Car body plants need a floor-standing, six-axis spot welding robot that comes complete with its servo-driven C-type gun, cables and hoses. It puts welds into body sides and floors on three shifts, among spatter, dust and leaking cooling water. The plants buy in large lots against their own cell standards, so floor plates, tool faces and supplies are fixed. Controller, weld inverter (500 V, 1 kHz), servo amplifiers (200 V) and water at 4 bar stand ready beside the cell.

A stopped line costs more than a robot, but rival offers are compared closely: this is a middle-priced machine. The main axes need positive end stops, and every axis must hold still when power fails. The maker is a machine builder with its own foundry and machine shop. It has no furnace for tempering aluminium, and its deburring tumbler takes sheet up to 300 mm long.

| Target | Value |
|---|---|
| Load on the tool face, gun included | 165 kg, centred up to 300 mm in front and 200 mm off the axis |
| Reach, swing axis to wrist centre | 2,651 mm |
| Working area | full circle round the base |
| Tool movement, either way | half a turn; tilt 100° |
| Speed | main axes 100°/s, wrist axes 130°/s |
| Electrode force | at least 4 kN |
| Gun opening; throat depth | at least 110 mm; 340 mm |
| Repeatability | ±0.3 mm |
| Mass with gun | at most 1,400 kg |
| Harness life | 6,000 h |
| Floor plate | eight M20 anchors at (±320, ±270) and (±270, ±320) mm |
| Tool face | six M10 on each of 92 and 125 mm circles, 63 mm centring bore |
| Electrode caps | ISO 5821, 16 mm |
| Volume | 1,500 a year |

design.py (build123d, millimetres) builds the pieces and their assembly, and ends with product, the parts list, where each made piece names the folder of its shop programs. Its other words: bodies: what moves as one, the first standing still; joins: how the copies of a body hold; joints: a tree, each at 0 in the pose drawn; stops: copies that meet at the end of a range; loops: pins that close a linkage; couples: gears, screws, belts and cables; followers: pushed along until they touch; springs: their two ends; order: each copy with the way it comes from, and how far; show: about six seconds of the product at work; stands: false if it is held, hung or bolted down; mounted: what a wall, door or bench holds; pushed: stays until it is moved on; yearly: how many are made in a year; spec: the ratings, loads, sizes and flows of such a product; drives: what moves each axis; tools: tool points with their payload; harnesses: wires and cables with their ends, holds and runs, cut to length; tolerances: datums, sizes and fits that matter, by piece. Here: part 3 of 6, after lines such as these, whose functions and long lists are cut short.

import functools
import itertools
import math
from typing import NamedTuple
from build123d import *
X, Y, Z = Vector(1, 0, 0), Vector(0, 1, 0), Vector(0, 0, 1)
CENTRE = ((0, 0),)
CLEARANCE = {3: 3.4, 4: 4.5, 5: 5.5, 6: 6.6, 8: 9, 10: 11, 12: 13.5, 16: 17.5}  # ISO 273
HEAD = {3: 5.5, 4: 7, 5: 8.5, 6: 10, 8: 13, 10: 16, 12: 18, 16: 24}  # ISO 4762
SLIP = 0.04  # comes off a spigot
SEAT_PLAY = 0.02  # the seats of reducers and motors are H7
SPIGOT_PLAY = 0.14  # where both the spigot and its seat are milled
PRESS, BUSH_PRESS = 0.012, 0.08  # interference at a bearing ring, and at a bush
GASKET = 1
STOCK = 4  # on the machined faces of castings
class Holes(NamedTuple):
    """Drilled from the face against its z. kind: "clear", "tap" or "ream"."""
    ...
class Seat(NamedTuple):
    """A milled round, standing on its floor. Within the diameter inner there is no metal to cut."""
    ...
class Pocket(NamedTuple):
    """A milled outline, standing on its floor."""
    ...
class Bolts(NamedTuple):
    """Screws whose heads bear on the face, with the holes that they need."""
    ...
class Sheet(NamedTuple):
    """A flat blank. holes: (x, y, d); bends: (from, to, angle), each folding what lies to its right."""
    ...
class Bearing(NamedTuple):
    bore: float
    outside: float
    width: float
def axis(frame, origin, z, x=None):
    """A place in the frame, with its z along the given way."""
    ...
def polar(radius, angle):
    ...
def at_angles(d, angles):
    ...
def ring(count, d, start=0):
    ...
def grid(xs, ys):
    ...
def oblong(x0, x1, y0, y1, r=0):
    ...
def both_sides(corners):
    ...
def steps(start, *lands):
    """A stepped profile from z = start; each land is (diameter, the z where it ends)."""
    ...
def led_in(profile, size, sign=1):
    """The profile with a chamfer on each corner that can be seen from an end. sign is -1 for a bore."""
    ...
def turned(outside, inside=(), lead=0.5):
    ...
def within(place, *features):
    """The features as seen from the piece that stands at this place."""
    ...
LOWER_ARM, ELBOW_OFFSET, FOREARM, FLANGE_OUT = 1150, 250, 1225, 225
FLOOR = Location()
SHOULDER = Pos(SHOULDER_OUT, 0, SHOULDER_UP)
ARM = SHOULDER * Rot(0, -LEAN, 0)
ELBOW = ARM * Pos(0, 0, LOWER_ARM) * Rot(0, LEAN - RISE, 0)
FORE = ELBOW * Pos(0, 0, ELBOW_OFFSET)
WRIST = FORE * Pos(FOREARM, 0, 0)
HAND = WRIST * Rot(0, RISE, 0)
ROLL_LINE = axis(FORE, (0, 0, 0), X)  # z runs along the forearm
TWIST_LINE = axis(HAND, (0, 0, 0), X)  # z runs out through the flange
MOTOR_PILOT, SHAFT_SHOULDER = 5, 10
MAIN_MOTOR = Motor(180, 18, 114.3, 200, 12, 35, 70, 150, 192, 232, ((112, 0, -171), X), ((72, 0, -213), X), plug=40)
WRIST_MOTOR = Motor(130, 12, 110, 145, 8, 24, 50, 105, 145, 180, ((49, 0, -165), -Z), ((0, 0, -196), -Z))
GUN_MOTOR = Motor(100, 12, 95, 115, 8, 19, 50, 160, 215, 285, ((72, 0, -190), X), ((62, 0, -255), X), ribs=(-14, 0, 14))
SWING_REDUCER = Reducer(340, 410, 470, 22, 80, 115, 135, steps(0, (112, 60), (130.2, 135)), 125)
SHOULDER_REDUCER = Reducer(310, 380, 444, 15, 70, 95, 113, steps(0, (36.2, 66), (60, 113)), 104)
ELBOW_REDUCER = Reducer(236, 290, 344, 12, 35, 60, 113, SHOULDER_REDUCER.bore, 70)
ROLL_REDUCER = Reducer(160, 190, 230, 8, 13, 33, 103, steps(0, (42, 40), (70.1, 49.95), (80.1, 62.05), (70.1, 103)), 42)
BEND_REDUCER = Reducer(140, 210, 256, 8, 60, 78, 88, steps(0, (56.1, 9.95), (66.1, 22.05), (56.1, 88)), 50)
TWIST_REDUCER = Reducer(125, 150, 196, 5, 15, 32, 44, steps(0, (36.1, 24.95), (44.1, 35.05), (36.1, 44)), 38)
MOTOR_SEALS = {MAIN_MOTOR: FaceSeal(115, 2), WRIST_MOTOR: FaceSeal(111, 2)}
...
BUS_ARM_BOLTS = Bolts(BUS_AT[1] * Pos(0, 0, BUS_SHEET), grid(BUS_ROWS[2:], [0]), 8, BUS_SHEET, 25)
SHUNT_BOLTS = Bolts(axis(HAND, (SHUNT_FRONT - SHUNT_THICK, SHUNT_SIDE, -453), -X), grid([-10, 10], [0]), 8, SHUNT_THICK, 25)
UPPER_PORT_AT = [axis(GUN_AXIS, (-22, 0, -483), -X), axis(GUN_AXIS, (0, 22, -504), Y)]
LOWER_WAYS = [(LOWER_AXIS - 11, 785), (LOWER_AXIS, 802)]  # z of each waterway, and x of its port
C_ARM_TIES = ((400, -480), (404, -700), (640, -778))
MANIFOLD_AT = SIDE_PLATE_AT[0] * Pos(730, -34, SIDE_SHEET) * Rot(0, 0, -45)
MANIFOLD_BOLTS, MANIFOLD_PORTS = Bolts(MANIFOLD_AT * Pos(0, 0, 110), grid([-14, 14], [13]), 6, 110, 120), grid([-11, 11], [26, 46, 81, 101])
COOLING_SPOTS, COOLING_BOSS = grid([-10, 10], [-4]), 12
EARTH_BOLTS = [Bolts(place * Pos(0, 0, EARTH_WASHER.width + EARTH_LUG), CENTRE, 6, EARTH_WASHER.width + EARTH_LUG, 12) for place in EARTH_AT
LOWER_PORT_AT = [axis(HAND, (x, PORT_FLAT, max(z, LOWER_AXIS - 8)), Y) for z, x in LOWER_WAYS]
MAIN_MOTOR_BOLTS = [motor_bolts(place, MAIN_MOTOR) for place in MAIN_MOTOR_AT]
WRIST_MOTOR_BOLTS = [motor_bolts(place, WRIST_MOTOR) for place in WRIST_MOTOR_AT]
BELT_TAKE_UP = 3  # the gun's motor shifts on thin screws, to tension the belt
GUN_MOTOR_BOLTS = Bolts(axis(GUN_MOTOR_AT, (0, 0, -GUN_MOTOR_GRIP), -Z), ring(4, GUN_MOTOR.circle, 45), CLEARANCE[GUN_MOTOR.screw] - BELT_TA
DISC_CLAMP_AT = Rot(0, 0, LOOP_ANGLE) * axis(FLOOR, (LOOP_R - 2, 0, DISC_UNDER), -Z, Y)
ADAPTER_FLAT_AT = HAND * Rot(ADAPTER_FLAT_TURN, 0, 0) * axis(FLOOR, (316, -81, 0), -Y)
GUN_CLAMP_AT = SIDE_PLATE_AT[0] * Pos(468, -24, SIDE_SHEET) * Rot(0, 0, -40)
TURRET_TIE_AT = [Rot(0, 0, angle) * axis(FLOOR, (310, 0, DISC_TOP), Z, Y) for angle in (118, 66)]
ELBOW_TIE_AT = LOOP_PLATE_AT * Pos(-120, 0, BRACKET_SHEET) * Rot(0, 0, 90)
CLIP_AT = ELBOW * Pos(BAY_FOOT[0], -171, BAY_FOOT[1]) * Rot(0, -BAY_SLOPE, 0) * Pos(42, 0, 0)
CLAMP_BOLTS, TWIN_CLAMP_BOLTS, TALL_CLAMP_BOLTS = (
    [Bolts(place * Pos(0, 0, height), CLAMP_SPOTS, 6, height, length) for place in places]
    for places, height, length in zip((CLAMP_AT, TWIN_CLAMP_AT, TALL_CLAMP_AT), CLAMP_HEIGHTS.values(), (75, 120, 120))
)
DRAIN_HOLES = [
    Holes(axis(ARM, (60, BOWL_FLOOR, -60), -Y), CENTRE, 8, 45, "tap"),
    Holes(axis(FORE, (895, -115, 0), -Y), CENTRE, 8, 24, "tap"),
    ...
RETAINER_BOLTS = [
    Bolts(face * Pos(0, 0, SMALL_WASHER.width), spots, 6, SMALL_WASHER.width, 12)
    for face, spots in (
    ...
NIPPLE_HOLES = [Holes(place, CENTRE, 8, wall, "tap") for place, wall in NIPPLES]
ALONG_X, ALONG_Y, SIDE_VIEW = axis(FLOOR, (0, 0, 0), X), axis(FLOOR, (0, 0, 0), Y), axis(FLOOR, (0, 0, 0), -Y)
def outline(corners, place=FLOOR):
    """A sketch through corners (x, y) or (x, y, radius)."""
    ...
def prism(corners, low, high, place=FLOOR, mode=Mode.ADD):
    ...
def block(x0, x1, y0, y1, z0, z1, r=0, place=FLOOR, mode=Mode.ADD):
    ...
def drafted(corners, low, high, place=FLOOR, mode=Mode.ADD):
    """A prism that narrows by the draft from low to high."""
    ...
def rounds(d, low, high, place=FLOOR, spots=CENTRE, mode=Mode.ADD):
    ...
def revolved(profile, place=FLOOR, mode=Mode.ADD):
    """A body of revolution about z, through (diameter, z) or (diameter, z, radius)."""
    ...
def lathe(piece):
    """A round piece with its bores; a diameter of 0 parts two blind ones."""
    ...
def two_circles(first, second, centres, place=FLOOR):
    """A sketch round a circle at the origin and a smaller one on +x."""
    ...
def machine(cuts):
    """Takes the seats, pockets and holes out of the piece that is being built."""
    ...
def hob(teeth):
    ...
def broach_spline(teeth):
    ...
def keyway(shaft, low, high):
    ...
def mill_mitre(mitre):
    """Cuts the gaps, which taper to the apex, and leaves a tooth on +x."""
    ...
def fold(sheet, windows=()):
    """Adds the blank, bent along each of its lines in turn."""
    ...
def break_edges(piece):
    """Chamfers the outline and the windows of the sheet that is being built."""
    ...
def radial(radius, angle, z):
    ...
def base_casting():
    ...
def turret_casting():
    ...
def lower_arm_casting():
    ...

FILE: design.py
@functools.cache
def elbow_housing_casting():
    line = Pos(0, 0, ELBOW_OFFSET) * ALONG_X
    back, front = GEAR_CASE_BACK - STOCK, GEAR_CASE_FRONT + STOCK
    with BuildPart() as lug:
        revolved(ELBOW_LUG, ALONG_Y)
        for angle, side in zip(ELBOW_STOPS, (0, 180)):
            block(BUFFER_SEAT + BUFFER_THICK, 250, -330, -190, -250, 250, place=Rot(0, side - angle, 0), mode=Mode.INTERSECT)
    with BuildPart() as housing:
        loft([outline(oblong(*row[1:]), Pos(0, 0, row[0])) for row in ELBOW_NECK])
        # the bays of the elbow motor and the wrist motors
        prism([(40, -150), (SHELF_BACK, -150), (SHELF_BACK, SHELF_TOP, 4), (back, SHELF_TOP, 6), (back, 300), (40, 300)], -130, 158, SIDE_VIEW, Mode.SUBTRACT)
        prism([BAY_FOOT, (back, BAY_FOOT[1] + (back - BAY_FOOT[0]) * math.tan(math.radians(BAY_SLOPE)), BAY_BLEND), (back, 300), (BAY_FOOT[0], 300)], 150, 220, SIDE_VIEW, Mode.SUBTRACT)
        prism([(90, -70), (148, -70, 15), (228, 84, 15), (176, 84, 15), (160, SHELF_UNDER, 20), (90, SHELF_UNDER)], -62, 150, SIDE_VIEW, Mode.SUBTRACT)
        prism([(180, 50, 12), (206, 50, 12), (238, 110, 20), (238, 152, 20), (182, 152, 20)], 112, 176, SIDE_VIEW, Mode.SUBTRACT)
        prism(SHELF_HAUNCH, SHELF_BACK, SHELF_BACK + 26, ALONG_X)
        prism([(126, -20, 10), (170, -20, 10), (236, 116, 10), (182, 116, 10), (176, 80), (126, 80, 10)], -90, -58, SIDE_VIEW, Mode.SUBTRACT)
        revolved([(0, ELBOW_FLANGE - STOCK), (350, ELBOW_FLANGE - STOCK), (348, -200, 6), (322, -198, 6), (312, ELBOW_MOTOR_FACE + STOCK, 20), (0, ELBOW_MOTOR_FACE + STOCK)], ALONG_Y)
        revolved([(0, back), (292, back), (298, 256, 8), (FOREARM_FLANGE_D, 260, 4), (FOREARM_FLANGE_D, front), (0, front)], line)
        for y, z in WRIST_MOTOR_SPOTS:
            block(y - 66, y + 66, z - 66, z + 66, back, GEAR_CASE_FLOOR + 4, 14, line)
        add(lug.part)
        prism(ELBOW_LUG_FOOT, 194, 219, SIDE_VIEW)
        prism(oblong(228, 286, 96, 174, 8), 90, -ELBOW_PAD_FACE + STOCK, SIDE_VIEW)
        prism(oblong(-72, 32, 26, 70, 8), 222, front, ALONG_X)
        revolved([(0, GEAR_CASE_FLOOR), (GEAR_CASE_BORE - 6, GEAR_CASE_FLOOR, 5), (GEAR_CASE_BORE - 5, 300), (0, 300)], line, Mode.SUBTRACT)
        revolved([(0, TWIST_SEAT), (68, TWIST_SEAT), (64, TWIST_SEAT + BEARING_6005.width, 2), (0, TWIST_SEAT + BEARING_6005.width)], line)
        rounds(90, 160, GEAR_CASE_FLOOR + 6, line, WRIST_MOTOR_SPOTS, Mode.SUBTRACT)
        revolved([(0, -250), *steps(-250, (ELBOW_REDUCER.body - 2 * STOCK, -185), (MAIN_MOTOR.pilot - 2 * STOCK, -140)), (0, -140)], ALONG_Y, Mode.SUBTRACT)
    return housing.part


@functools.cache
def forearm_casting():
    with BuildPart() as forearm:
        revolved([(GEAR_CASE_BORE + 8, 282), (GEAR_CASE_BORE + 10, GEAR_CASE_FRONT - STOCK), (FOREARM_FLANGE_D, GEAR_CASE_FRONT - STOCK), *FOREARM_OUTSIDE, *FOREARM_INSIDE[:0:-1], (78, 296), (250, 296, 4), (254, 282)])
        prism(FOREARM_FEED_PAD, -130, -70, SIDE_VIEW)
    return forearm.part


@functools.cache
def wrist_base_casting():
    back = ROLL_FACE - STOCK
    with BuildPart() as base:
        revolved([(0, back), (178, back), (178, ROLL_FACE + 20, 3), (WRIST_NECK_D, ROLL_FACE + 20, 5), (WRIST_NECK_D, -30), (0, -30)], ALONG_X)
        rounds(WRIST_HUB_D, BEND_FACE - STOCK, WRIST_HUB_FAR + STOCK, ALONG_Y)
        prism(oblong(-205, -175, -32, 32, 6), 80, WRIST_LUG + STOCK, ALONG_Y)
        revolved([(0, -80), (86, -80), (86, 40, 3), (44, 40), (44, 70), (0, 70)], ALONG_Y, Mode.SUBTRACT)
        rounds(NECK_CORE, back, 0, ALONG_X, mode=Mode.SUBTRACT)
    return base.part


@functools.cache
def wrist_fork_casting():
    swept = [polar(300, -58), (0, 0), polar(300, 58)]
    with BuildPart() as fork:
        loft([outline(oblong(near, far, -half, half, r), Pos(x, 0, 0) * ALONG_X) for x, near, far, half, r in FORK_BRIDGE])
        revolved([(0, 138), (200, 138, 5), (200, 152, 3), (192, 156, 3), (196, TWIST_HOUSING + STOCK), (0, TWIST_HOUSING + STOCK)], ALONG_X)
        revolved([(0, DISC_FACE - STOCK), (DISC_D, DISC_FACE - STOCK), (DISC_D, -105, 20), (250, FORK_GAP[0], 8), (0, FORK_GAP[0])], ALONG_Y)
        extrude(two_circles(*CHEEK_OUTSIDE, TRANSFER_CENTRES, Pos(0, FORK_GAP[1], 0) * ALONG_Y), CHEEK_FACE + STOCK - FORK_GAP[1], dir=Y)
        rounds(18, FORK_GAP[1], CHEEK_FACE + STOCK, ALONG_Y, CHEEK_BOLTS.spots[-2:])
        for angle in FORK_RIBS:
            prism(FORK_RIB, -6, 6, Rot(angle, 0, 0))
        # the room in which the wrist base swings
        prism([(x + 66, z) for x, z in swept] + [(-200, 255), (-200, -255)], *FORK_GAP, ALONG_Y, Mode.SUBTRACT)
        rounds(WRIST_HUB_D + 6, *FORK_GAP, ALONG_Y, mode=Mode.SUBTRACT)
        revolved([(0, -170), *steps(-170, (252, -126), (BEND_REDUCER.body - 2 * STOCK, FORK_GAP[0] + 2), (92, 130)), (0, 130)], ALONG_Y, Mode.SUBTRACT)
        extrude(two_circles(*CHEEK_ROOM, TRANSFER_CENTRES, Pos(0, CHEEK_FLOOR, 0) * ALONG_Y), 50, dir=Y, mode=Mode.SUBTRACT)
        revolved([(0, 93), (58, 93, 5), (62, TWIST_FLOOR + STOCK), (TWIST_REDUCER.body - 2 * STOCK, TWIST_FLOOR + STOCK), (TWIST_REDUCER.body - 2 * STOCK, 190), (0, 190)], ALONG_X, Mode.SUBTRACT)
        rounds(44, 0, 100, ALONG_Y, [(TRANSFER_CENTRES, 0)], Mode.SUBTRACT)
    return fork.part


# ---------------------------------------------------------------- machined castings


def facing(face, d, inner=0, spots=CENTRE):
    return Seat(face, d, inner, STOCK, spots=spots)


def fixture_holes(face, spots, depth):
    """They hold the casting on the machine's table."""
    return Holes(face, spots, 8, depth)


def motor_seat(place, motor, deep=MOTOR_PILOT + 1):
    """The O-ring's recess and the pilot's bore."""
    out, seal = place * Rot(180, 0, 0), MOTOR_SEALS[motor]
    return [seal.recess(out, 80), Seat(out * Pos(0, 0, -deep), motor.pilot + SEAT_PLAY / 2, 80, deep - seal.depth, 0.5)]


def seat_in_line(place, wall):
    """For a motor that carries its reducer's input gear: the pilot is bored through the wall, in the set-up of the reducer's seat."""
    recess, mouth = motor_seat(place, MAIN_MOTOR, 2.5)
    return [recess, mouth, Seat(place * Pos(0, 0, -STOCK - 1), mouth.d, 80, wall + STOCK + 1)]


def clamp_holes(place, wall):
    return Holes(place, CLAMP_SPOTS, 6, wall, "tap")


ANCHORS = (*grid([-320, 320], [-270, 270]), *grid([-270, 270], [-320, 320]))
BASE_FIXTURE = fixture_holes(Pos(0, 0, FOOT_TOP), grid([-100, 100], [-280, 280]), FOOT_TOP)
BASE_CUTS = [
    facing(axis(FLOOR, (0, 0, 0), -Z), FOOT_PAD_D + 4, spots=FOOT_PADS),
    facing(SWING_CARRIER_BOLTS.face, 334, 256),
    Seat(SWING_AT, SWING_REDUCER.carrier + SEAT_PLAY, CABLE_WAY - 4, 5, 1),
    Seat(CABLE_TUBE_AT, 120, CABLE_WAY - 4, 5, 0.5),
    Seat(Pos(0, 0, FOOT_TOP - 2), 40, 0, 2, 0.5, ANCHORS),
    BASE_FIXTURE,
    Holes(Pos(0, 0, FOOT_TOP - 2), ANCHORS, 22, FOOT_TOP - 2),
    Holes(Pos(0, 0, FOOT_TOP), ((290, 290), (-290, -290)), 20, FOOT_TOP, "ream"),
    Holes(Pos(0, 0, FOOT_TOP), ((290, -290), (-290, 290)), 16, FOOT_TOP, "ream"),
    Pocket(DOG_AT, oblong(-DOG_SLOT_HALF, DOG_SLOT_HALF, -DOG_HALF - DOG_TRAVEL, DOG_HALF + DOG_TRAVEL, 5), DOG_SUNK),
    DRAIN_SEAL.recess(SWING_OUTLET_AT, 0),
    DRAIN_HOLES[8],
    Holes(SWING_DRAIN_AT, CENTRE, 6.8, 79, "clear", False),
    Holes(SWING_OUTLET_AT, CENTRE, 6, 11, "clear", False),
    SWING_CARRIER_BOLTS.clear,
    POST_BOLTS.tapped,
    PANEL_BOLTS.tapped,
    *[bolts.tapped_through(16) for bolts in EARTH_BOLTS[:2]],
    CLAMP_BOLTS[0].tapped,
    CLAMP_BOLTS[-1].tapped,
    Holes(BATTERY_AT, BATTERY_BOX_BOLTS.spots, 6, 18, "tap"),
    Holes(BOARD_AT * Pos(0, 0, -BOARD_LIFT), BOARD_SPOTS, 3, 7, "tap", False),
    Holes(BATTERY_AT, [BATTERY_LEAD_HOLE], 20, 18),
]


def make_base():
    with BuildPart() as base:
        add(base_casting())
        machine(BASE_CUTS)
    return base.part


RING_AT = axis(SHOULDER, (0, RING_FACE, 0), -Y)
TURRET_FIXTURE = fixture_holes(Pos(0, 0, DISC_TOP), at_angles(610, (55, 100, 300, 335)), DISC_TOP - DISC_UNDER)
CENTRE_SEAT = Seat(axis(FLOOR, (0, 0, 348), -Z), BEARING_6826.outside - PRESS, 140, BEARING_6826.width, 1)
TRUNNION_BORES = [Seat(place * Pos(0, 0, -42), PIN_D, 0, 42, 1) for place in TRUNNION_AT]
TURRET_CUTS = [
    facing(axis(FLOOR, (0, 0, 250), -Z), 490, 398),
    Seat(axis(FLOOR, (0, 0, 272), -Z), SWING_REDUCER.body + SEAT_PLAY, 398, 22, 2),
    CENTRE_SEAT,
    Seat(axis(FLOOR, (0, 0, 362), -Z), TUBE_SEAL.outside, 112, 14, 1),
    Pocket(Pos(0, SWING_CENTRES, SWING_MOTOR_UP), oblong(-94, 94, -94, 94, 24), STOCK),
    *motor_seat(SWING_MOTOR_AT, MAIN_MOTOR),
    facing(RING_AT, SHOULDER_REDUCER.flange + 4, 370),
    Seat(RING_AT * Pos(0, 0, -19.5), SHOULDER_REDUCER.body + SEAT_PLAY, 370, 19.5, 2),
    facing(SHOULDER_MOTOR_AT * Rot(180, 0, 0), MAIN_MOTOR.circle + 36, 92),
    *seat_in_line(SHOULDER_MOTOR_AT, 32),
    *[facing(place, 120) for place in TRUNNION_AT],
    *TRUNNION_BORES,
    TURRET_FIXTURE,
    SWING_CASE_BOLTS.tapped,
    SHOULDER_CASE_BOLTS.tapped,
    *[bolts.tapped for bolts in (*MAIN_MOTOR_BOLTS[:2], *PIN_BOLTS[:2], TALL_CLAMP_BOLTS[0])],
    TURRET_BRACKET_BOLTS.tapped_through(DISC_TOP - DISC_UNDER),
    clamp_holes(DISC_CLAMP_AT, 42),
    *[Holes(place, CENTRE, 6, DISC_TOP - DISC_UNDER, "tap") for place in TURRET_TIE_AT],
    *[Holes(place, CENTRE, 8, 14, "tap", False) for place in STOP_PAD_AT],
    Holes(radial(330, DISC_LUG_ANGLE, 336), CENTRE, 12, 20, "tap", False),
    Holes(SIDE_VIEW * Pos(0, 0, YOKE_RIB_FACE), grid([-262, -206], [551]), 8, 12, "tap", False),
    *NIPPLE_HOLES[:2],
    DRAIN_HOLES[4],
]


def make_turret():
    with BuildPart() as turret:
        add(turret_casting())
        machine(TURRET_CUTS)
    return turret.part


BOLT_RECESS = [(*polar(72, -38), 12), (*polar(109, -35), 13), (*polar(107, -12), 80), (*polar(107, 12), 80), (*polar(109, 35), 13), (*polar(72, 38), 12), (74, 0, 50)]
CRANK_BORE, *CRANK_PADS = within(
    ARM,
    Seat(CRANK_PIN_AT * Pos(0, 0, -122), BEARING_5010.bore + SEAT_PLAY / 2, 0, 122, 1),
    *[facing(axis(ARM, (-CRANK, y, 0), Y * side), CRANK_PAD_D + 4) for y, side in zip(CRANK_GAP, (1, -1))],
)
LOWER_ARM_CUTS = within(
    ARM,
    Seat(SHOULDER_CARRIER_AT, SHOULDER_REDUCER.carrier + SEAT_PLAY, 0, HUB_FACE - SHOULDER_FACE, 1),
    Seat(ELBOW_CARRIER_AT, ELBOW_REDUCER.carrier + SEAT_PLAY, 118, HEAD_FACE - ELBOW_FACE, 1),
    HUB_SEAL.recess(SHOULDER_CARRIER_AT, 0),
    HEAD_SEAL.recess(ELBOW_CARRIER_AT, 118),
    Seat(CRANK_PIN_AT, 124, 0, 12),
    SHOULDER_CARRIER_BOLTS.sunk(2),
    *[Pocket(ELBOW_CARRIER_BOLTS.face * Rot(0, 0, group), BOLT_RECESS, 16) for group in ELBOW_GROUPS],
    *[facing(place, 44, spots=bolts.spots) for place, bolts in zip(ARM_PLATE_AT, ARM_PLATE_BOLTS)],
    SHOULDER_CARRIER_BOLTS.clear,
    ELBOW_CARRIER_BOLTS.clear,
    PIN_BOLTS[2].tapped,
    *[bolts.tapped for bolts in ARM_PLATE_BOLTS + BUFFER_BOLTS],
    Holes(ARM_BOSS_AT, CENTRE, 8, 12, "tap", False),
    DRAIN_HOLES[0],
    NIPPLE_HOLES[2],
    fixture_holes(axis(ARM, (0, HUB_FACE, 0), Y), at_angles(352, (125, 215)), HUB_FACE - HUB_RIM),
)


def make_lower_arm():
    with BuildPart() as arm:
        add(lower_arm_casting())
        machine([*LOWER_ARM_CUTS, CRANK_BORE, *CRANK_PADS])
    return arm.part


HOUSING_PORTS = within(ELBOW, *DRAIN_HOLES[2:4])
ELBOW_HOUSING_CUTS = HOUSING_PORTS + within(
    ELBOW,
    facing(axis(ELBOW, (0, ELBOW_FLANGE, 0), -Y), 354, 278),
    Seat(axis(ELBOW, (0, -185.5, 0), -Y), ELBOW_REDUCER.body + SEAT_PLAY, 278, 54.5, 2),
    facing(ELBOW_BRACKET_AT * Pos(31, 0, 0), 100),
    Pocket(ELBOW_MOTOR_AT * Rot(180, 0, 0), oblong(-92, 92, -92, 92, 24), STOCK),
    *seat_in_line(ELBOW_MOTOR_AT, 32),
    facing(ROLL_LINE * Pos(0, 0, GEAR_CASE_FRONT), FOREARM_FLANGE_D + 4, 264),
    GEAR_CASE_SEAL.recess(ROLL_LINE * Pos(0, 0, GEAR_CASE_FRONT), 264),
    Seat(ROLL_LINE * Pos(0, 0, 280), GEAR_CASE_BORE, 264, 10 - GEAR_CASE_SEAL.depth, 1),
    facing(LOOP_PLATE_AT * Pos(-20, 0, 0), 116),
    Seat(ROLL_LINE * Pos(0, 0, TWIST_SEAT), BEARING_6005.outside - PRESS, 0, BEARING_6005.width, 0.5),
    Seat(ROLL_LINE * Pos(0, 0, TWIST_SEAT - 1), 38, 0, 1),
    *[Pocket(place * Rot(180, 0, 0), oblong(-67, 67, -67, 67, 12), STOCK) for place in WRIST_MOTOR_AT],
    *[cut for place in WRIST_MOTOR_AT for cut in motor_seat(place, WRIST_MOTOR)],
    *[bolts.tapped for bolts in (ELBOW_CASE_BOLTS, MAIN_MOTOR_BOLTS[2], *WRIST_MOTOR_BOLTS, ELBOW_BRACKET_BOLTS, LOOP_PLATE_BOLTS, FOREARM_BOLTS)],
    NIPPLE_HOLES[3],
    Holes(CLIP_AT, CENTRE, 6, 10, "tap", False),
)


def make_elbow_housing():
    with BuildPart() as housing:
        add(elbow_housing_casting())
        machine(ELBOW_HOUSING_CUTS)
    return housing.part


SLEEVE_R = FOREARM_FLANGE_D / 2
SLEEVE_BOLTS = [Bolts(place * radial(SLEEVE_R + SLEEVE_SHEET, *hole), CENTRE, 8, SLEEVE_SHEET, 20) for place in SLEEVE_AT for hole in SLEEVE_HOLES]

DRUM_BOLTS = [Bolts(place * radial(DRUM_R + GUARD_SHEET, *hole), CENTRE, 6, GUARD_SHEET, 8) for place in DRUM_AT for hole in DRUM_HOLES]
FOREARM_CUTS = within(
    ROLL_LINE,
    Seat(axis(FORE, (GEAR_CASE_FRONT, 0, 0), -X), FOREARM_FLANGE_D + 4, GEAR_CASE_BORE - SLIP - SPIGOT_PLAY, 8),
    facing(RETAINER_BOLTS[0].tapped.face, 132, 74),
    Seat(axis(FORE, (ROLL_BEARING + BEARING_6011.width, 0, 0), -X), BEARING_6011.outside - PRESS, 74, BEARING_6011.width, 1),
    facing(ROLL_LINE * Pos(0, 0, BELL_FACE), 234, 178),
    Seat(ROLL_LINE * Pos(0, 0, 913), ROLL_REDUCER.body + SEAT_PLAY, 178, 72, 2),
    FOREARM_BOLTS.clear,
    ROLL_CASE_BOLTS.tapped,
    RETAINER_BOLTS[0].tapped,
    *[bolts.tapped for bolts in SLEEVE_BOLTS],
    DRAIN_HOLES[1],
    *[Holes(ROLL_LINE * radial(*place), CENTRE, 6, 11, "tap", through) for place, through in FOREARM_MOUNTS],
)


def make_forearm():
    with BuildPart() as forearm:
        add(forearm_casting())
        machine(FOREARM_CUTS)
    return forearm.part


WRIST_BASE_BORE = led_in(steps(ROLL_FACE - STOCK, (ROLL_REDUCER.carrier, ROLL_FACE), (NECK_SEAL.d, ROLL_FACE + NECK_SEAL.depth), (BEARING_7209.outside, -NECK_BEARINGS[0]), (MITRE_ROOM, MITRE_ROOM_END)), 1, -1)[:-4]
MITRE_BORE = Seat(axis(FLOOR, (MITRE_ROOM_END, 0, 0), -X), MITRE_ROOM, 0, NECK_BEARINGS[0] + MITRE_ROOM_END + 1)
WRIST_BASE_CUTS = within(
    WRIST,
    Seat(BEND_CARRIER_AT, BEND_REDUCER.carrier + SEAT_PLAY, 82, STOCK, 0.5),
    facing(CARTRIDGE_AT[0] * Pos(0, 0, WRIST_HUB_FAR), WRIST_HUB_D + 4, 40),
    Seat(CARTRIDGE_AT[0] * Pos(0, 0, 39.5), CARTRIDGE_NOSE, 40, 16.5, 0.5),
    facing(ROLL_BAR_BOLTS.tapped.face, 74),
    WRIST_HUB_SEAL.groove(BEND_CARRIER_AT),
    CARTRIDGE_SEAL.groove(CARTRIDGE_AT[0] * Pos(0, 0, WRIST_HUB_FAR)),
    ROLL_CARRIER_BOLTS.clear._replace(face=ROLL_AT),
    BEND_CARRIER_BOLTS.tapped,
    BEND_DOWELS.under,
    CARTRIDGE_BOLTS[0].tapped_through(16),
    ROLL_BAR_BOLTS.tapped,
    DRAIN_HOLES[5],
)


def make_wrist_base():
    with BuildPart() as base:
        add(wrist_base_casting())
        revolved([(0, ROLL_FACE - STOCK), *WRIST_BASE_BORE, (0, WRIST_BASE_BORE[-1][1])], ALONG_X, Mode.SUBTRACT)
        machine([*WRIST_BASE_CUTS, MITRE_BORE])
    return base.part


# Four of the reducer's tapped holes are drilled through, and hold the casting on the table
(FORK_FIXTURE,) = within(HAND, Holes(BEND_CASE_BOLTS.tapped.face, [BEND_CASE_BOLTS.spots[k] for k in (3, 7, 8, 12)], 6.8, FORK_GAP[0] - BEND_FACE + BEND_REDUCER.flange_from))
WRIST_FORK_CUTS = [FORK_FIXTURE] + within(
    HAND,
    facing(DISC_AT, DISC_D + 4, 248),
    Seat(BEND_AT * Pos(0, 0, 64), BEND_GASKET.bore, 248, 25, 1),
    facing(BEND_AT * Pos(0, 0, BEND_REDUCER.flange_from), 260, 198),
    Seat(BEND_AT * Pos(0, 0, 6.5), BEND_REDUCER.body + SEAT_PLAY, 198, 53.5, 2),
    facing(CHEEK_AT, CHEEK_OUTSIDE[0] + 100, 150),
    facing(CHEEK_AT * Pos(TRANSFER_CENTRES, 0, 0), CHEEK_OUTSIDE[1] + 34, 90),
    Seat(axis(HAND, (0, CHEEK_BEARING - CHEEK_SEAL.width, 0), Y), BEARING_6816.outside - PRESS, 88, 25, 0.5),
    Seat(RETAINER_BOLTS[1].tapped.face, SMALL_WASHER.outside + 2, 0, 8, spots=RETAINER_BOLTS[1].spots),
    Seat(CARTRIDGE_AT[1] * Pos(0, 0, WRIST_HUB_FAR), BEARING_6816.bore + 1, 40, 31, 0.5),
    Seat(CARTRIDGE_AT[1] * Pos(0, 0, 12), CARTRIDGE_NOSE, 40, 44, 0.5),
    facing(TWIST_LINE * Pos(0, 0, TWIST_HOUSING), 204, 138),
    Seat(TWIST_LINE * Pos(0, 0, TWIST_FLOOR), TWIST_REDUCER.body + SEAT_PLAY, 56, TWIST_HOUSING - TWIST_FLOOR, 1.5),
    *[bolts.tapped for bolts in (BEND_CASE_BOLTS, BEND_COVER_BOLTS, CHEEK_BOLTS, CARTRIDGE_BOLTS[1], RETAINER_BOLTS[1], TWIST_CASE_BOLTS)],
    DRAIN_HOLES[6],
)


def make_wrist_fork():
    with BuildPart() as fork:
        add(wrist_fork_casting())
        machine(WRIST_FORK_CUTS)
    return fork.part


BEND_COVER_CUTS = within(BEND_COVER_AT, BEND_COVER_BOLTS.sunk(6), BEND_COVER_BOLTS.clear, NIPPLE_HOLES[4])


def make_bend_cover():
    with BuildPart() as cover:
        lathe(BEND_COVER)
        machine(BEND_COVER_CUTS)
    return cover.part


# ---------------------------------------------------------------- gears and shafts

SWING_WHEEL_CUTS = within(SWING_WHEEL_AT, SWING_WHEEL_BOLTS.clear)


def make_swing_wheel():
    with BuildPart() as wheel:
        lathe(SWING_WHEEL)
        machine(SWING_WHEEL_CUTS)
        hob(SWING_WHEEL_TEETH)
    return wheel.part


def motor_pinion(blank, teeth, motor):
    with BuildPart() as pinion:
        lathe(blank)
        keyway(motor.shaft, 0, teeth.end)
        hob(teeth)
    return pinion.part


def make_swing_pinion():
    return motor_pinion(SWING_PINION, SWING_PINION_TEETH, MAIN_MOTOR)


def make_roll_pinion():
    return motor_pinion(ROLL_PINION, ROLL_PINION_TEETH, WRIST_MOTOR)


def make_bend_pinion():
    return motor_pinion(BEND_PINION, BEND_PINION_TEETH, WRIST_MOTOR)


def make_twist_pinion():
    return motor_pinion(TWIST_PINION, TWIST_PINION_TEETH, WRIST_MOTOR)


def splined_wheel(blank, teeth, spline):
    with BuildPart() as wheel:
        lathe(blank)
        broach_spline(spline.over(blank.inside[0][1], blank.inside[-1][1]))
        hob(teeth)
    return wheel.part


def make_roll_wheel():
    return splined_wheel(ROLL_WHEEL, ROLL_WHEEL_TEETH, ROLL_SPLINE)


def make_bend_wheel():
    return splined_wheel(BEND_WHEEL, BEND_WHEEL_TEETH, BEND_SPLINE)


def make_twist_wheel():
    return splined_wheel(TWIST_WHEEL, TWIST_WHEEL_TEETH, TWIST_SPLINE)


def make_transfer_wheel():
    return splined_wheel(TRANSFER_WHEEL, TRANSFER_WHEEL_TEETH, TWIST_SPLINE)


def make_transfer_pinion():
    return splined_wheel(TRANSFER_PINION, TRANSFER_PINION_TEETH, TWIST_SPLINE)


def shaft_end(blank, spline):
    with BuildPart() as end:
        lathe(blank)
        hob(spline)
    return end.part


def make_roll_shaft_end():
    with BuildPart() as end:
        add(shaft_end(ROLL_END, ROLL_SPLINE))
        rounds(*BORE_CLIP_GROOVE, mode=Mode.SUBTRACT)
    return end.part


def make_bend_shaft_end():
    return shaft_end(BEND_END, BEND_SPLINE)


def make_twist_shaft_end():
    return shaft_end(TWIST_END, TWIST_SPLINE)


def make_tube(size):
    with BuildPart() as tube:
        with BuildSketch():
            Circle(size.outside / 2)
            Circle(size.bore / 2, mode=Mode.SUBTRACT)
        extrude(amount=size.width)
    return tube.part


def sockets(tube):
    return (0, SPIGOT_LENGTH + 2), (tube.width - SPIGOT_LENGTH - 2, tube.width)


def drive_tube(size, socket):
    with BuildPart() as tube:
        add(make_tube(size))
        for low, high in sockets(size):
            rounds(socket, low, high, mode=Mode.SUBTRACT)
    return tube.part


def make_roll_tube():
    return drive_tube(ROLL_TUBE, ROLL_SOCKET)


def make_bend_tube():
    return drive_tube(BEND_TUBE, BEND_SOCKET)


def make_twist_tube():
    return drive_tube(TWIST_TUBE, TWIST_SOCKET)


BEND_DRIVE_SPLINE, TWIST_DRIVE_SPLINE = BEND_SPLINE.over(100, 125), TWIST_SPLINE.over(SMALL_TOE, 62)
BEND_OUTPUT_SPLINE, CROSS_SPLINE, TWIST_OUTPUT_SPLINE = BEND_SPLINE.over(80, 100), TWIST_SPLINE.over(91, 106), TWIST_SPLINE.over(58, 70)


def hollow_mitre(blank, mitre, spline):
    with BuildPart() as gear:
        lathe(blank)
        mill_mitre(mitre)
        broach_spline(spline)
    return gear.part


def end_thread(spline):
    return Holes(Pos(0, 0, spline.end), CENTRE, 8 if spline.tip > 20 else 6, 17, "tap", False)


def shank_mitre(blank, mitre, spline):
    with BuildPart() as gear:
        lathe(blank)
        machine([end_thread(spline)])
        mill_mitre(mitre)
        hob(spline)
    return gear.part


def make_bend_drive_mitre():
    return hollow_mitre(BEND_DRIVE_MITRE, LARGE_MITRE, BEND_DRIVE_SPLINE)


def make_twist_drive_mitre():
    return hollow_mitre(TWIST_DRIVE_MITRE, SMALL_MITRE, TWIST_DRIVE_SPLINE)


def make_bend_output_mitre():
    return shank_mitre(BEND_OUTPUT_MITRE, LARGE_MITRE, BEND_OUTPUT_SPLINE)


def make_cross_mitre():
    return shank_mitre(CROSS_MITRE, SMALL_MITRE, CROSS_SPLINE)


def make_twist_output_mitre():
    return shank_mitre(TWIST_OUTPUT_MITRE, SMALL_MITRE, TWIST_OUTPUT_SPLINE)


# ---------------------------------------------------------------- turned pieces


def round_piece(profile, cuts=()):
    with BuildPart() as piece:
        lathe(profile)
        machine(cuts)
    return piece.part


NECK_SPACER = turned(steps(90, (BEARING_7209.outside - 0.2, -ROLL_FACE)), steps(90, (77, MITRE_SEAL_BACK - MITRE_SEAL.width - 2), (MITRE_SEAL.outside, MITRE_SEAL_BACK), (71, MITRE_SEAL_BACK + 4), (77, -ROLL_FACE)))
CARTRIDGE_CUTS = within(CARTRIDGE_AT[0], CARTRIDGE_BOLTS[0].clear)
FLANGE_FACE = Pos(0, 0, FLANGE_OUT)
TOOL_FLANGE_CUTS = [
    *within(TWIST_LINE, TOOL_FLANGE_BOLTS.sunk(9), TOOL_FLANGE_BOLTS.clear, TWIST_DOWELS.through(FLANGE_OUT - TWIST_FACE)),
    Holes(FLANGE_FACE, ring(6, 92) + ring(6, 125), 10, FLANGE_OUT - TWIST_FACE + 3, "tap"),
    Holes(FLANGE_FACE, ring(2, 92, 90), 9, 8, "ream", False),
    Holes(FLANGE_FACE, ring(2, 125, 90), 10, 8, "ream", False),
]
PIN_CUTS = within(CRANK_PIN_AT, PIN_BOLTS[2].clear)
# Grease goes through the crank pin to the groove in the eye bearing's inner ring
CRANK_PIN_CUTS = [
    *PIN_CUTS,
    *within(CRANK_PIN_AT, NIPPLE_HOLES[5]._replace(through=False)),
    Holes(Pos(0, 0, PIN_HEAD), CENTRE, 6.8, PIN_HEAD + BALANCER_SIDE - CRANK_FACE + 2, "clear", False),
    Holes(radial(BEARING_5010.bore / 2, 180, CRANK_FACE - BALANCER_SIDE), CENTRE, 4, BEARING_5010.bore / 2, "clear", False),
]
ROD_CUTS = [Pocket(axis(FLOOR, (0, side * ROD_FLATS / 2, ROD_FRONT - 15), Y * side), oblong(-20, 20, -10, 10, 5), 3) for side in (1, -1)]
SPRING_PLATE_CUTS = [Holes(axis(FLOOR, (0, 0, SPRING_PLATE.outside[0][1]), -Z), ring(2, 130), 14, 12, "clear", False)]  # for a pin spanner
SHELL_CUTS = within(BALANCER, *[Seat(place, 75.4, 0, 7) for place in TRUNNION_BOSS_AT], SHELL_CAP_BOLTS.tapped)
# The four holes vent the shell. Jack screws in them take the springs' load while a pin is fitted or drawn
SHELL_CAP_CUTS = [*within(BALANCER, SHELL_CAP_BOLTS.clear), Holes(Pos(0, 0, -222), ring(4, 165), 10, 10, "tap")]


def make_cable_tube():
    return round_piece(CABLE_TUBE)


def make_neck_spacer():
    return round_piece(NECK_SPACER)


def make_cartridge():
    return round_piece(CARTRIDGE, CARTRIDGE_CUTS)


def make_cross_spacer():
    return round_piece(CROSS_SPACER)


def make_tool_flange():
    return round_piece(TOOL_FLANGE, TOOL_FLANGE_CUTS)


def make_trunnion_pin():
    return round_piece(TRUNNION_PIN, PIN_CUTS)


def make_crank_pin():
    return round_piece(CRANK_PIN, CRANK_PIN_CUTS)


def make_balancer_tube():
    return round_piece(SHELL, SHELL_CUTS)


def make_balancer_head():
    return round_piece(SHELL_HEAD)


def make_balancer_cap():
    return round_piece(SHELL_CAP, SHELL_CAP_CUTS)


def make_trunnion_boss():
    return round_piece(TRUNNION_BOSS)


def make_spring_plate():
    return round_piece(SPRING_PLATE, SPRING_PLATE_CUTS)


def make_balancer_rod():
    with BuildPart() as rod:
        lathe(BALANCER_ROD)
        for low in ROD_RELIEFS:
            revolved([(RELIEF_D, low, RELIEF_R), (ROD_BUSH.bore, low), (ROD_BUSH.bore, low + RELIEF_WIDTH), (RELIEF_D, low + RELIEF_WIDTH, RELIEF_R)], mode=Mode.SUBTRACT)
        machine(ROD_CUTS)
    return rod.part


def coil(spring):
    return make_tube(Bearing(spring["outer"] - 2 * spring["wire"], spring["outer"], SPRING_FRONT - SPRING_BACK))


def make_outer_spring():
    return coil(OUTER_SPRING)


def make_middle_spring():
    return coil(MIDDLE_SPRING)


def make_inner_spring():
    return coil(INNER_SPRING)


EYE_OUTLINE = both_sides([(-EYE_D / 2, -EYE_D / 2, EYE_D / 2 - 1), (26, -EYE_D / 2, EYE_D / 2), (62, -EYE_SHANK / 2, 40), (EYE_LENGTH, -EYE_SHANK / 2, 3)])
EYE_CUTS = [Seat(Pos(0, 0, -EYE_WIDTH / 2 - 0.5), BEARING_5010.outside - 0.03, 0, EYE_WIDTH + 0.5, 1), Holes(axis(FLOOR, (EYE_LENGTH, 0, 0), X), CENTRE, ROD_THREAD, ROD_TIP - ROD_FRONT + 4, "tap", False)]
STRIKER_CUTS = within(STRIKER_AT, STRIKER_BOLTS.clear._replace(depth=STRIKER_BAR))


def milled_plate(corners, low, high, cuts):
    with BuildPart() as plate:
        prism(corners, low, high)
        machine(cuts)
    return plate.part


def make_eye_spacer():
    return round_piece(EYE_SPACER)


def make_rod_eye():
    return milled_plate(EYE_OUTLINE, -EYE_WIDTH / 2, EYE_WIDTH / 2, EYE_CUTS)


def make_striker():
    return milled_plate(STRIKER, 0, STRIKER_THICK, STRIKER_CUTS)


def make_stop_dog():
    return milled_plate(DOG, 0, DOG_HIGH, [])


# ---------------------------------------------------------------- sheet metal


def rolled(radius, thickness, sweep, length, holes=(), d=0, window=None, broken=False):
    def sector(inner, outer, start, end, low, high, mode):
        revolve(outline(oblong(inner, outer, low, high), Rot(0, 0, start) * SIDE_VIEW), Axis.Z, end - start, mode=mode)

    with BuildPart() as shell:
        sector(radius, radius + thickness, 0, sweep, -length / 2, length / 2, Mode.ADD)
        if window:
            sector(radius - 1, radius + thickness + 1, *window, Mode.SUBTRACT)
        if broken:
            break_edges(shell)
        if holes:
            machine(Holes(radial(radius + thickness + 1, *hole), CENTRE, d, thickness + 1) for hole in holes)
    return shell.part


DRUM_HALF = (DRUM_R, GUARD_SHEET, DRUM_SWEEP, DRUM_HEIGHT, DRUM_HOLES, CLEARANCE[6])
DRUM_LINER = (DRUM_R - LINER_SHEET, LINER_SHEET, LINER_SWEEP, DRUM_HEIGHT)
SLEEVE_HALF = (SLEEVE_R, SLEEVE_SHEET, SLEEVE_SWEEP, SLEEVE_LENGTH, SLEEVE_HOLES, CLEARANCE[8])


def make_drum_half():
    return rolled(*DRUM_HALF, broken=True)


def make_drum_liner():
    return rolled(*DRUM_LINER)


def make_near_sleeve():
    return rolled(*SLEEVE_HALF, broken=True)


def make_far_sleeve():
    return rolled(*SLEEVE_HALF, SLEEVE_WINDOW, broken=True)


def sheet_piece(sheet, cuts=(), windows=(), broken=False):
    with BuildPart() as piece:
        fold(sheet, windows)
        if broken:
            break_edges(piece)
        machine(cuts)
    return piece.part


def tray(length, width, depth):
    """The blank of a box with four sides."""
    arc, corner = math.pi / 2 * (BEND_RADIUS + BEND_K) * GUARD_SHEET, BEND_RADIUS * GUARD_SHEET
    a, b, side, relief = length / 2 - corner, width / 2 - corner, arc + depth - corner, 1
    quarter = [(a + side, b - relief, 2), (a - relief, b - relief, 0), (a - relief, b + side, 2)]
    half = quarter + [(-x, y, r) for x, y, r in quarter[::-1]]
    lines = [((a + arc / 2, relief - b), (a + arc / 2, b - relief)), ((a - relief, b + arc / 2), (relief - a, b + arc / 2))]
    bends = [((way * x0, way * y0), (way * x1, way * y1), 90) for (x0, y0), (x1, y1) in lines for way in (1, -1)]
    return Sheet(GUARD_SHEET, half + [(-x, -y, r) for x, y, r in half], [(*spot, CLEARANCE[6]) for spot in BATTERY_BOX_BOLTS.spots], bends)


BATTERY_BOX = tray(*BATTERY_BOX_SIZE)
PANEL_WINDOWS = [size.window(*spot) for size, spot in SOCKETS]
TURRET_BRACKET_CUTS = within(TURRET_BRACKET_AT, *[clamp_holes(place, BRACKET_SHEET) for place in TURRET_CLAMP_AT])
LOWER_PLATE_CUTS, UPPER_PLATE_CUTS = (within(plate, clamp_holes(clamp, BRACKET_SHEET)) for plate, clamp in zip(ARM_PLATE_AT, ARM_CLAMP_AT))
ELBOW_BRACKET_CUTS = within(ELBOW_BRACKET_AT, clamp_holes(ELBOW_CLAMP_AT, BRACKET_SHEET))
LOOP_PLATE_CUTS = within(LOOP_PLATE_AT, *[clamp_holes(place, BRACKET_SHEET) for place in LOOP_CLAMP_AT], Holes(ELBOW_TIE_AT, CENTRE, 6, BRACKET_SHEET, "tap"))
ROLL_BAR_CUTS = within(ROLL_BAR_AT, clamp_holes(BAR_CLAMP_AT, BAR_SHEET), *[bolts.clear for bolts in ROLL_RING_BOLTS])
CHEEK_COVER_CUTS = [*within(CHEEK_COVER_AT, CLAMP_BOLTS[5].tapped, DRAIN_HOLES[7]), Holes(Rot(180, 0, 0), grid([0, TRANSFER_CENTRES], [0]), 14, 6, "clear", False)]


def make_drum_post():
    return sheet_piece(POST, POST_CUTS)


def make_connector_plate():
    return sheet_piece(PANEL, PANEL_CUTS, PANEL_WINDOWS)


def make_battery_box():
    return sheet_piece(BATTERY_BOX)


def make_turret_bracket():
    return sheet_piece(TURRET_BRACKET, TURRET_BRACKET_CUTS, broken=True)


def make_lower_harness_plate():
    return sheet_piece(LOWER_PLATE, LOWER_PLATE_CUTS)


def make_upper_harness_plate():
    return sheet_piece(UPPER_PLATE, UPPER_PLATE_CUTS)

def make_elbow_bracket():
    return sheet_piece(ELBOW_BRACKET, ELBOW_BRACKET_CUTS)


def make_loop_plate():
    return sheet_piece(LOOP_PLATE, LOOP_PLATE_CUTS, broken=True)


def make_roll_bar():
    return sheet_piece(ROLL_BAR, ROLL_BAR_CUTS, broken=True)


def make_cheek_cover():
    return sheet_piece(CHEEK_COVER, CHEEK_COVER_CUTS)


def make_cheek_gasket():
    return sheet_piece(CHEEK_GASKET, windows=[CHEEK_GASKET_WINDOW])


def make_bend_gasket():
    with BuildPart() as gasket:
        add(make_tube(BEND_GASKET))
        rounds(CLEARANCE[BEND_COVER_BOLTS.m], 0, GASKET, spots=BEND_COVER_BOLTS.spots, mode=Mode.SUBTRACT)
    return gasket.part


UPPER_GUARD_CUTS = within(ROLL_LINE, ROLL_RING_BOLTS[0].tapped_through(9))
LOWER_GUARD_CUTS = within(ROLL_LINE, ROLL_RING_BOLTS[1].tapped_through(9), clamp_holes(RING_CLAMP_AT, 12))


def roll_guard_casting(side):
    """One half of the cup that turns with the wrist; the lower one has the harness's way out."""
    toward_exit = Rot(0, 0, ROLL_RING_EXIT)
    with BuildPart() as guard:
        revolved(ROLL_RING)
        drafted(oblong(85, 160, CLAMP_LOW, CLAMP_LOW + 12, 3), ROLL_RING_FRONT, ROLL_RING_FRONT + 42, toward_exit)
        block(85, 160, CLAMP_LOW, CLAMP_LOW + 12, ROLL_RING_FRONT - 7, ROLL_RING_FRONT, 3, toward_exit)
        block(93, 190, -CLAMP_LOW, CLAMP_LOW - 2, 600, ROLL_RING_FRONT + 1, 24, toward_exit, Mode.SUBTRACT)
        prism([(0.5 * side, 590), (4 * side, 724), (-200 * side, 724), (-200 * side, 590)], -200, 200, ALONG_X, Mode.SUBTRACT)
    return guard.part


def roll_guard(side, cuts):
    with BuildPart() as guard:
        add(roll_guard_casting(side))
        machine(cuts)
    return guard.part


def make_upper_roll_guard():
    return roll_guard(1, UPPER_GUARD_CUTS)


def make_lower_roll_guard():
    return roll_guard(-1, LOWER_GUARD_CUTS)


def make_battery_board():
    length, width, thickness = BOARD_SIZE
    with BuildPart() as board:
        block(-length / 2, length / 2, -width / 2, width / 2, 0, thickness)
        rounds(3.2, 0, thickness, spots=BOARD_SPOTS, mode=Mode.SUBTRACT)
        rounds(CELL_PEG_D, 0, thickness, spots=CELL_PEGS, mode=Mode.SUBTRACT)
    return board.part


# ---------------------------------------------------------------- gun

ADAPTER_CUTS = [
    *within(TWIST_LINE, Pocket(ADAPTER_FLAT_AT, oblong(-44, 44, -32, 32, 10), 2), CLAMP_BOLTS[6].tapped_through(9), ADAPTER_BOLTS.clear, BACK_PLATE_BOLTS.tapped_through(27)),
    Holes(FLANGE_FACE * Rot(180, 0, 0), ring(1, 125, 90), 10, 9, "ream", False),
]
BACK_PLATE_AT, FRONT_PLATE_AT = TWIST_LINE * Pos(0, 0, BACK_PLATE[0]), TWIST_LINE * Pos(0, 0, FRONT_PLATE[0])
BACK_PLATE_OUTLINE, FRONT_PLATE_OUTLINE = oblong(*BACK_PLATE[2:], 20), oblong(*FRONT_PLATE[2:], 5)
BACK_THICK, FRONT_THICK = BACK_PLATE[1] - BACK_PLATE[0], FRONT_PLATE[1] - FRONT_PLATE[0]
BACK_PLATE_CUTS = within(BACK_PLATE_AT, BACK_PLATE_BOLTS.clear, *[bolts.tapped for bolts in SIDE_BOLTS["back"]])
FRONT_PLATE_CUTS = within(
    FRONT_PLATE_AT,
    Seat(BUSH_SEAT, WASHER_M12.outside + 2, 0, FRONT_THICK - BUSH_IN_PLATE, spots=C_ARM_BOLTS.spots),
    Holes(BUSH_SEAT, C_ARM_BOLTS.spots, BUSH_D, BUSH_IN_PLATE, "ream"),
    ACTUATOR_BOLTS.tapped,
    *[bolts.tapped for bolts in SIDE_BOLTS["front"]],
)
ACTUATOR_CUTS = within(
    GUN_AXIS,
    ACTUATOR_BOLTS.sunk(ACTUATOR_SUNK)._replace(d=HEAD[ACTUATOR_BOLTS.m] + 1),
    ACTUATOR_BOLTS.clear,
    GUIDE_BOLTS.tapped,
    BELT_CASE_BOLTS.tapped,
    *[pins.under for pins in ACTUATOR_DOWELS],
    DRAIN_HOLES[9],
)
GUIDE_ROD_SPOTS = ring(2, 2 * GUIDE_ROD_OUT)
DOWNWARD = Rot(180, 0, 0)
ROD_GUIDE_CUTS = [
    Seat(Pos(0, 0, GUIDE_LOW + ROD_SCRAPER.width) * DOWNWARD, ROD_SCRAPER.outside, 0, ROD_SCRAPER.width, 1),
    Seat(Pos(0, 0, ACTUATOR_LOW - GUIDE_BUSH.width), GUIDE_BUSH.outside, 0, GUIDE_BUSH.width, 0.5),
    Seat(Pos(0, 0, ACTUATOR_LOW - GUIDE_BUSH.width + 0.5) * DOWNWARD, 40, 0, 5.5),
    Holes(Pos(0, 0, ACTUATOR_LOW), GUIDE_ROD_SPOTS, GUIDE_ROD_D, 13, "ream", False),
    Holes(axis(FLOOR, (0, ACTUATOR_OUTLINE[0][1], (GUIDE_LOW + ACTUATOR_LOW) / 2), -Y), grid([-25, 25], [0]), 6, 10, "tap", False),
    *within(GUN_AXIS, GUIDE_BOLTS.clear, ACTUATOR_DOWELS[0].over),
]
BELT_CASE_CUTS = [
    Pocket(Pos(0, 0, BELT_FLOOR), BELT_ROOM, BELT_CASE_TOP - BELT_FLOOR),
    Seat(Pos(0, 0, ACTUATOR_TOP + BEARING_3203.width) * DOWNWARD, BEARING_3203.outside - PRESS, 0, BEARING_3203.width, 0.5),
    Seat(Pos(0, 0, BELT_FLOOR + 0.5) * DOWNWARD, 34, 0, 8),
    Seat(Pos(0, -BELT_CENTRES, ACTUATOR_TOP + 6) * DOWNWARD, GUN_MOTOR.pilot + BELT_TAKE_UP, 0, 6, 0.5),
    Seat(Pos(0, -BELT_CENTRES, BELT_FLOOR + 0.5) * DOWNWARD, 42, 0, 19.5),
    *[Seat(Pos(*spot, ACTUATOR_TOP + 13) * DOWNWARD, GUIDE_ROD_D + 0.1, 0, 13, 1) for spot in GUIDE_ROD_SPOTS],
    *within(GUN_AXIS, BELT_CASE_BOLTS.clear, GUN_MOTOR_BOLTS.tapped, RETAINER_BOLTS[2].tapped, LID_BOLTS.tapped, ACTUATOR_DOWELS[1].over),
]
NUT_CARRIER_CUTS = [*within(GUN_AXIS, NUT_BOLTS.tapped), Holes(Pos(0, 0, NUT_SEAT), GUIDE_ROD_SPOTS, GUIDE_ROD_D + 0.3, NUT_SEAT - CARRIER_LOW)]
UPPER_HOLDER_CUTS = [HOLDER_PIN_HOLE] + within(GUN_AXIS, *[cut for place in UPPER_PORT_AT for cut in (Holes(place, CENTRE, 6, 9, "tap", False), Holes(place, CENTRE, 4, 21, "clear", False))])
LOWER_HOLDER_END = LOWER_HOLDER.outside[-1][1]
LOWER_SOCKET_AT = axis(FLOOR, (0, LOWER_FLAT - LOWER_AXIS, ELECTRODE_OUT), Y)
LOWER_HOLDER_CUTS = [
    Pocket(LOWER_SOCKET_AT, oblong(-22, 22, -32, 14, 7), 3),
    Pocket(axis(FLOOR, (PORT_FLAT, 0, 794), X), oblong(-26, 26, -18, 18, 7), 7),
    Holes(LOWER_SOCKET_AT, CENTRE, 9, 17, "clear", False),
    Holes(LOWER_SOCKET_AT, CENTRE, LOWER_WATER_TUBE.outside + 0.1, 28, "clear", False),
    *within(LOWER_HOLDER_AT, *[cut for place in LOWER_PORT_AT for cut in (Holes(place, CENTRE, 5, PORT_FLAT + 1, "clear", False), Holes(place, CENTRE, 6, 8, "tap", False))]),
    Holes(Pos(0, 0, LOWER_HOLDER_END), [(0, z - LOWER_AXIS) for z, _ in LOWER_WAYS], 8, 10, "tap", False),
    *[Holes(Pos(0, 0, LOWER_HOLDER_END), [(0, z - LOWER_AXIS)], 6.8, LOWER_HOLDER_END - x + 1, "clear", False) for z, x in LOWER_WAYS],
]
C_ARM_EDGE = 3
C_ARM_CUTS = [
    *within(C_ARM_AT, Holes(INSULATOR_AT, C_ARM_BOLTS.spots, BUSH_D, BUSH_IN_ARM + 1, "ream", False)),
    *within(C_ARM_AT, C_ARM_BOLTS.tapped, BUS_ARM_BOLTS.tapped, EARTH_BOLTS[3].tapped, Holes(LOWER_HOLDER_AT * Pos(0, 0, C_ARM_NOSE), CENTRE, HOLDER_SHANK, HOLDER_SEAT, "clear", False)),
    *within(C_ARM_AT, HOLDER_SCREWS.clear._replace(depth=NOSE_JAW - 1), HOLDER_SCREWS.tapped_through(NOSE_JAW)),
    Holes(Pos(0, 0, C_ARM_THICK), C_ARM_TIES, 6, C_ARM_THICK, "tap"),
]
SHUNT_BAR_SLIT = (20, 54, -1, 1, 0, SHUNT_BAR_THICK)
SHUNT_BAR_CUTS = [Seat(Pos(0, 0, -0.5), HOLDER_D, 0, SHUNT_BAR_THICK + 0.5, 0.5), *within(SHUNT_BAR_AT, SHUNT_BAR_BOLTS.clear._replace(depth=15), SHUNT_BAR_BOLTS.tapped_through(15), SHUNT_BOLTS.tapped)]
BUS_BAR_CUTS = [Holes(Pos(0, 0, BUS_SHEET), grid(BUS_ROWS, [0]), CLEARANCE[8], BUS_SHEET)]
SIDE_PLATE_CUTS = within(
    SIDE_PLATE_AT[0],
    clamp_holes(GUN_CLAMP_AT, SIDE_SHEET),
    MANIFOLD_BOLTS.tapped_through(SIDE_SHEET),
    Holes(MANIFOLD_AT, COOLING_SPOTS, COOLING_BOSS + 1.5, SIDE_SHEET),
)
SIDE_PLATE_REAMED = within(SIDE_PLATE_AT[0], *[near.through(SIDE_SHEET) for near, _ in SIDE_DOWELS.values()])
ADAPTER_REAMED = within(TWIST_LINE, BACK_PLATE_DOWELS.under)
BACK_PLATE_REAMED = within(BACK_PLATE_AT, BACK_PLATE_DOWELS.through(BACK_THICK), *[pins.under for pins in SIDE_DOWELS["back"]])
FRONT_PLATE_REAMED = within(FRONT_PLATE_AT, *[pins.under for pins in SIDE_DOWELS["front"]])


def make_gun_adapter():
    return round_piece(ADAPTER, ADAPTER_CUTS + ADAPTER_REAMED)


def make_back_plate():
    return milled_plate(BACK_PLATE_OUTLINE, 0, BACK_THICK, BACK_PLATE_CUTS + BACK_PLATE_REAMED)


def make_front_plate():
    return milled_plate(FRONT_PLATE_OUTLINE, 0, FRONT_THICK, FRONT_PLATE_CUTS + FRONT_PLATE_REAMED)


def make_side_plate():
    return sheet_piece(SIDE_PLATE, SIDE_PLATE_CUTS + SIDE_PLATE_REAMED, broken=True)


def make_actuator_housing():
    with BuildPart() as housing:
        prism(ACTUATOR_OUTLINE, ACTUATOR_LOW, ACTUATOR_TOP)
        rounds(ACTUATOR_BORE, ACTUATOR_LOW, ACTUATOR_TOP, mode=Mode.SUBTRACT)
        machine(ACTUATOR_CUTS)
    return housing.part


def make_rod_guide():
    return milled_plate(ACTUATOR_OUTLINE, GUIDE_LOW, ACTUATOR_LOW, ROD_GUIDE_CUTS)


def make_belt_case():
    return milled_plate(BELT_CASE_OUTLINE, ACTUATOR_TOP, BELT_CASE_TOP, BELT_CASE_CUTS)


def make_belt_lid():
    return sheet_piece(LID)


def make_nut_carrier():
    return round_piece(NUT_CARRIER, NUT_CARRIER_CUTS)


def make_gun_rod():
    return round_piece(GUN_ROD, [HOLDER_PIN_HOLE])


def make_rod_cup():
    return round_piece(ROD_CUP, [HOLDER_PIN_HOLE])


def make_holder_pin():
    with BuildPart() as pin:
        rounds(HOLDER_PIN_D, -HOLDER_PIN_HALF, HOLDER_PIN_HALF)
    return pin.part


def make_upper_holder():
    return round_piece(UPPER_HOLDER, UPPER_HOLDER_CUTS)


def make_lower_holder():
    with BuildPart() as holder:
        lathe(LOWER_HOLDER)
        machine(LOWER_HOLDER_CUTS)
        revolved([(0, -SHANK_SEAT - 1), (SHANK_D - TAPER * (SHANK_SEAT + 1), -SHANK_SEAT - 1), (SHANK_D, 0), (0, 0)], LOWER_SOCKET_AT, Mode.SUBTRACT)
    return holder.part


def make_upper_shank():
    return round_piece(UPPER_SHANK)


def make_lower_shank():
    return round_piece(LOWER_SHANK)


def make_upper_water_tube():
    return make_tube(UPPER_WATER_TUBE)
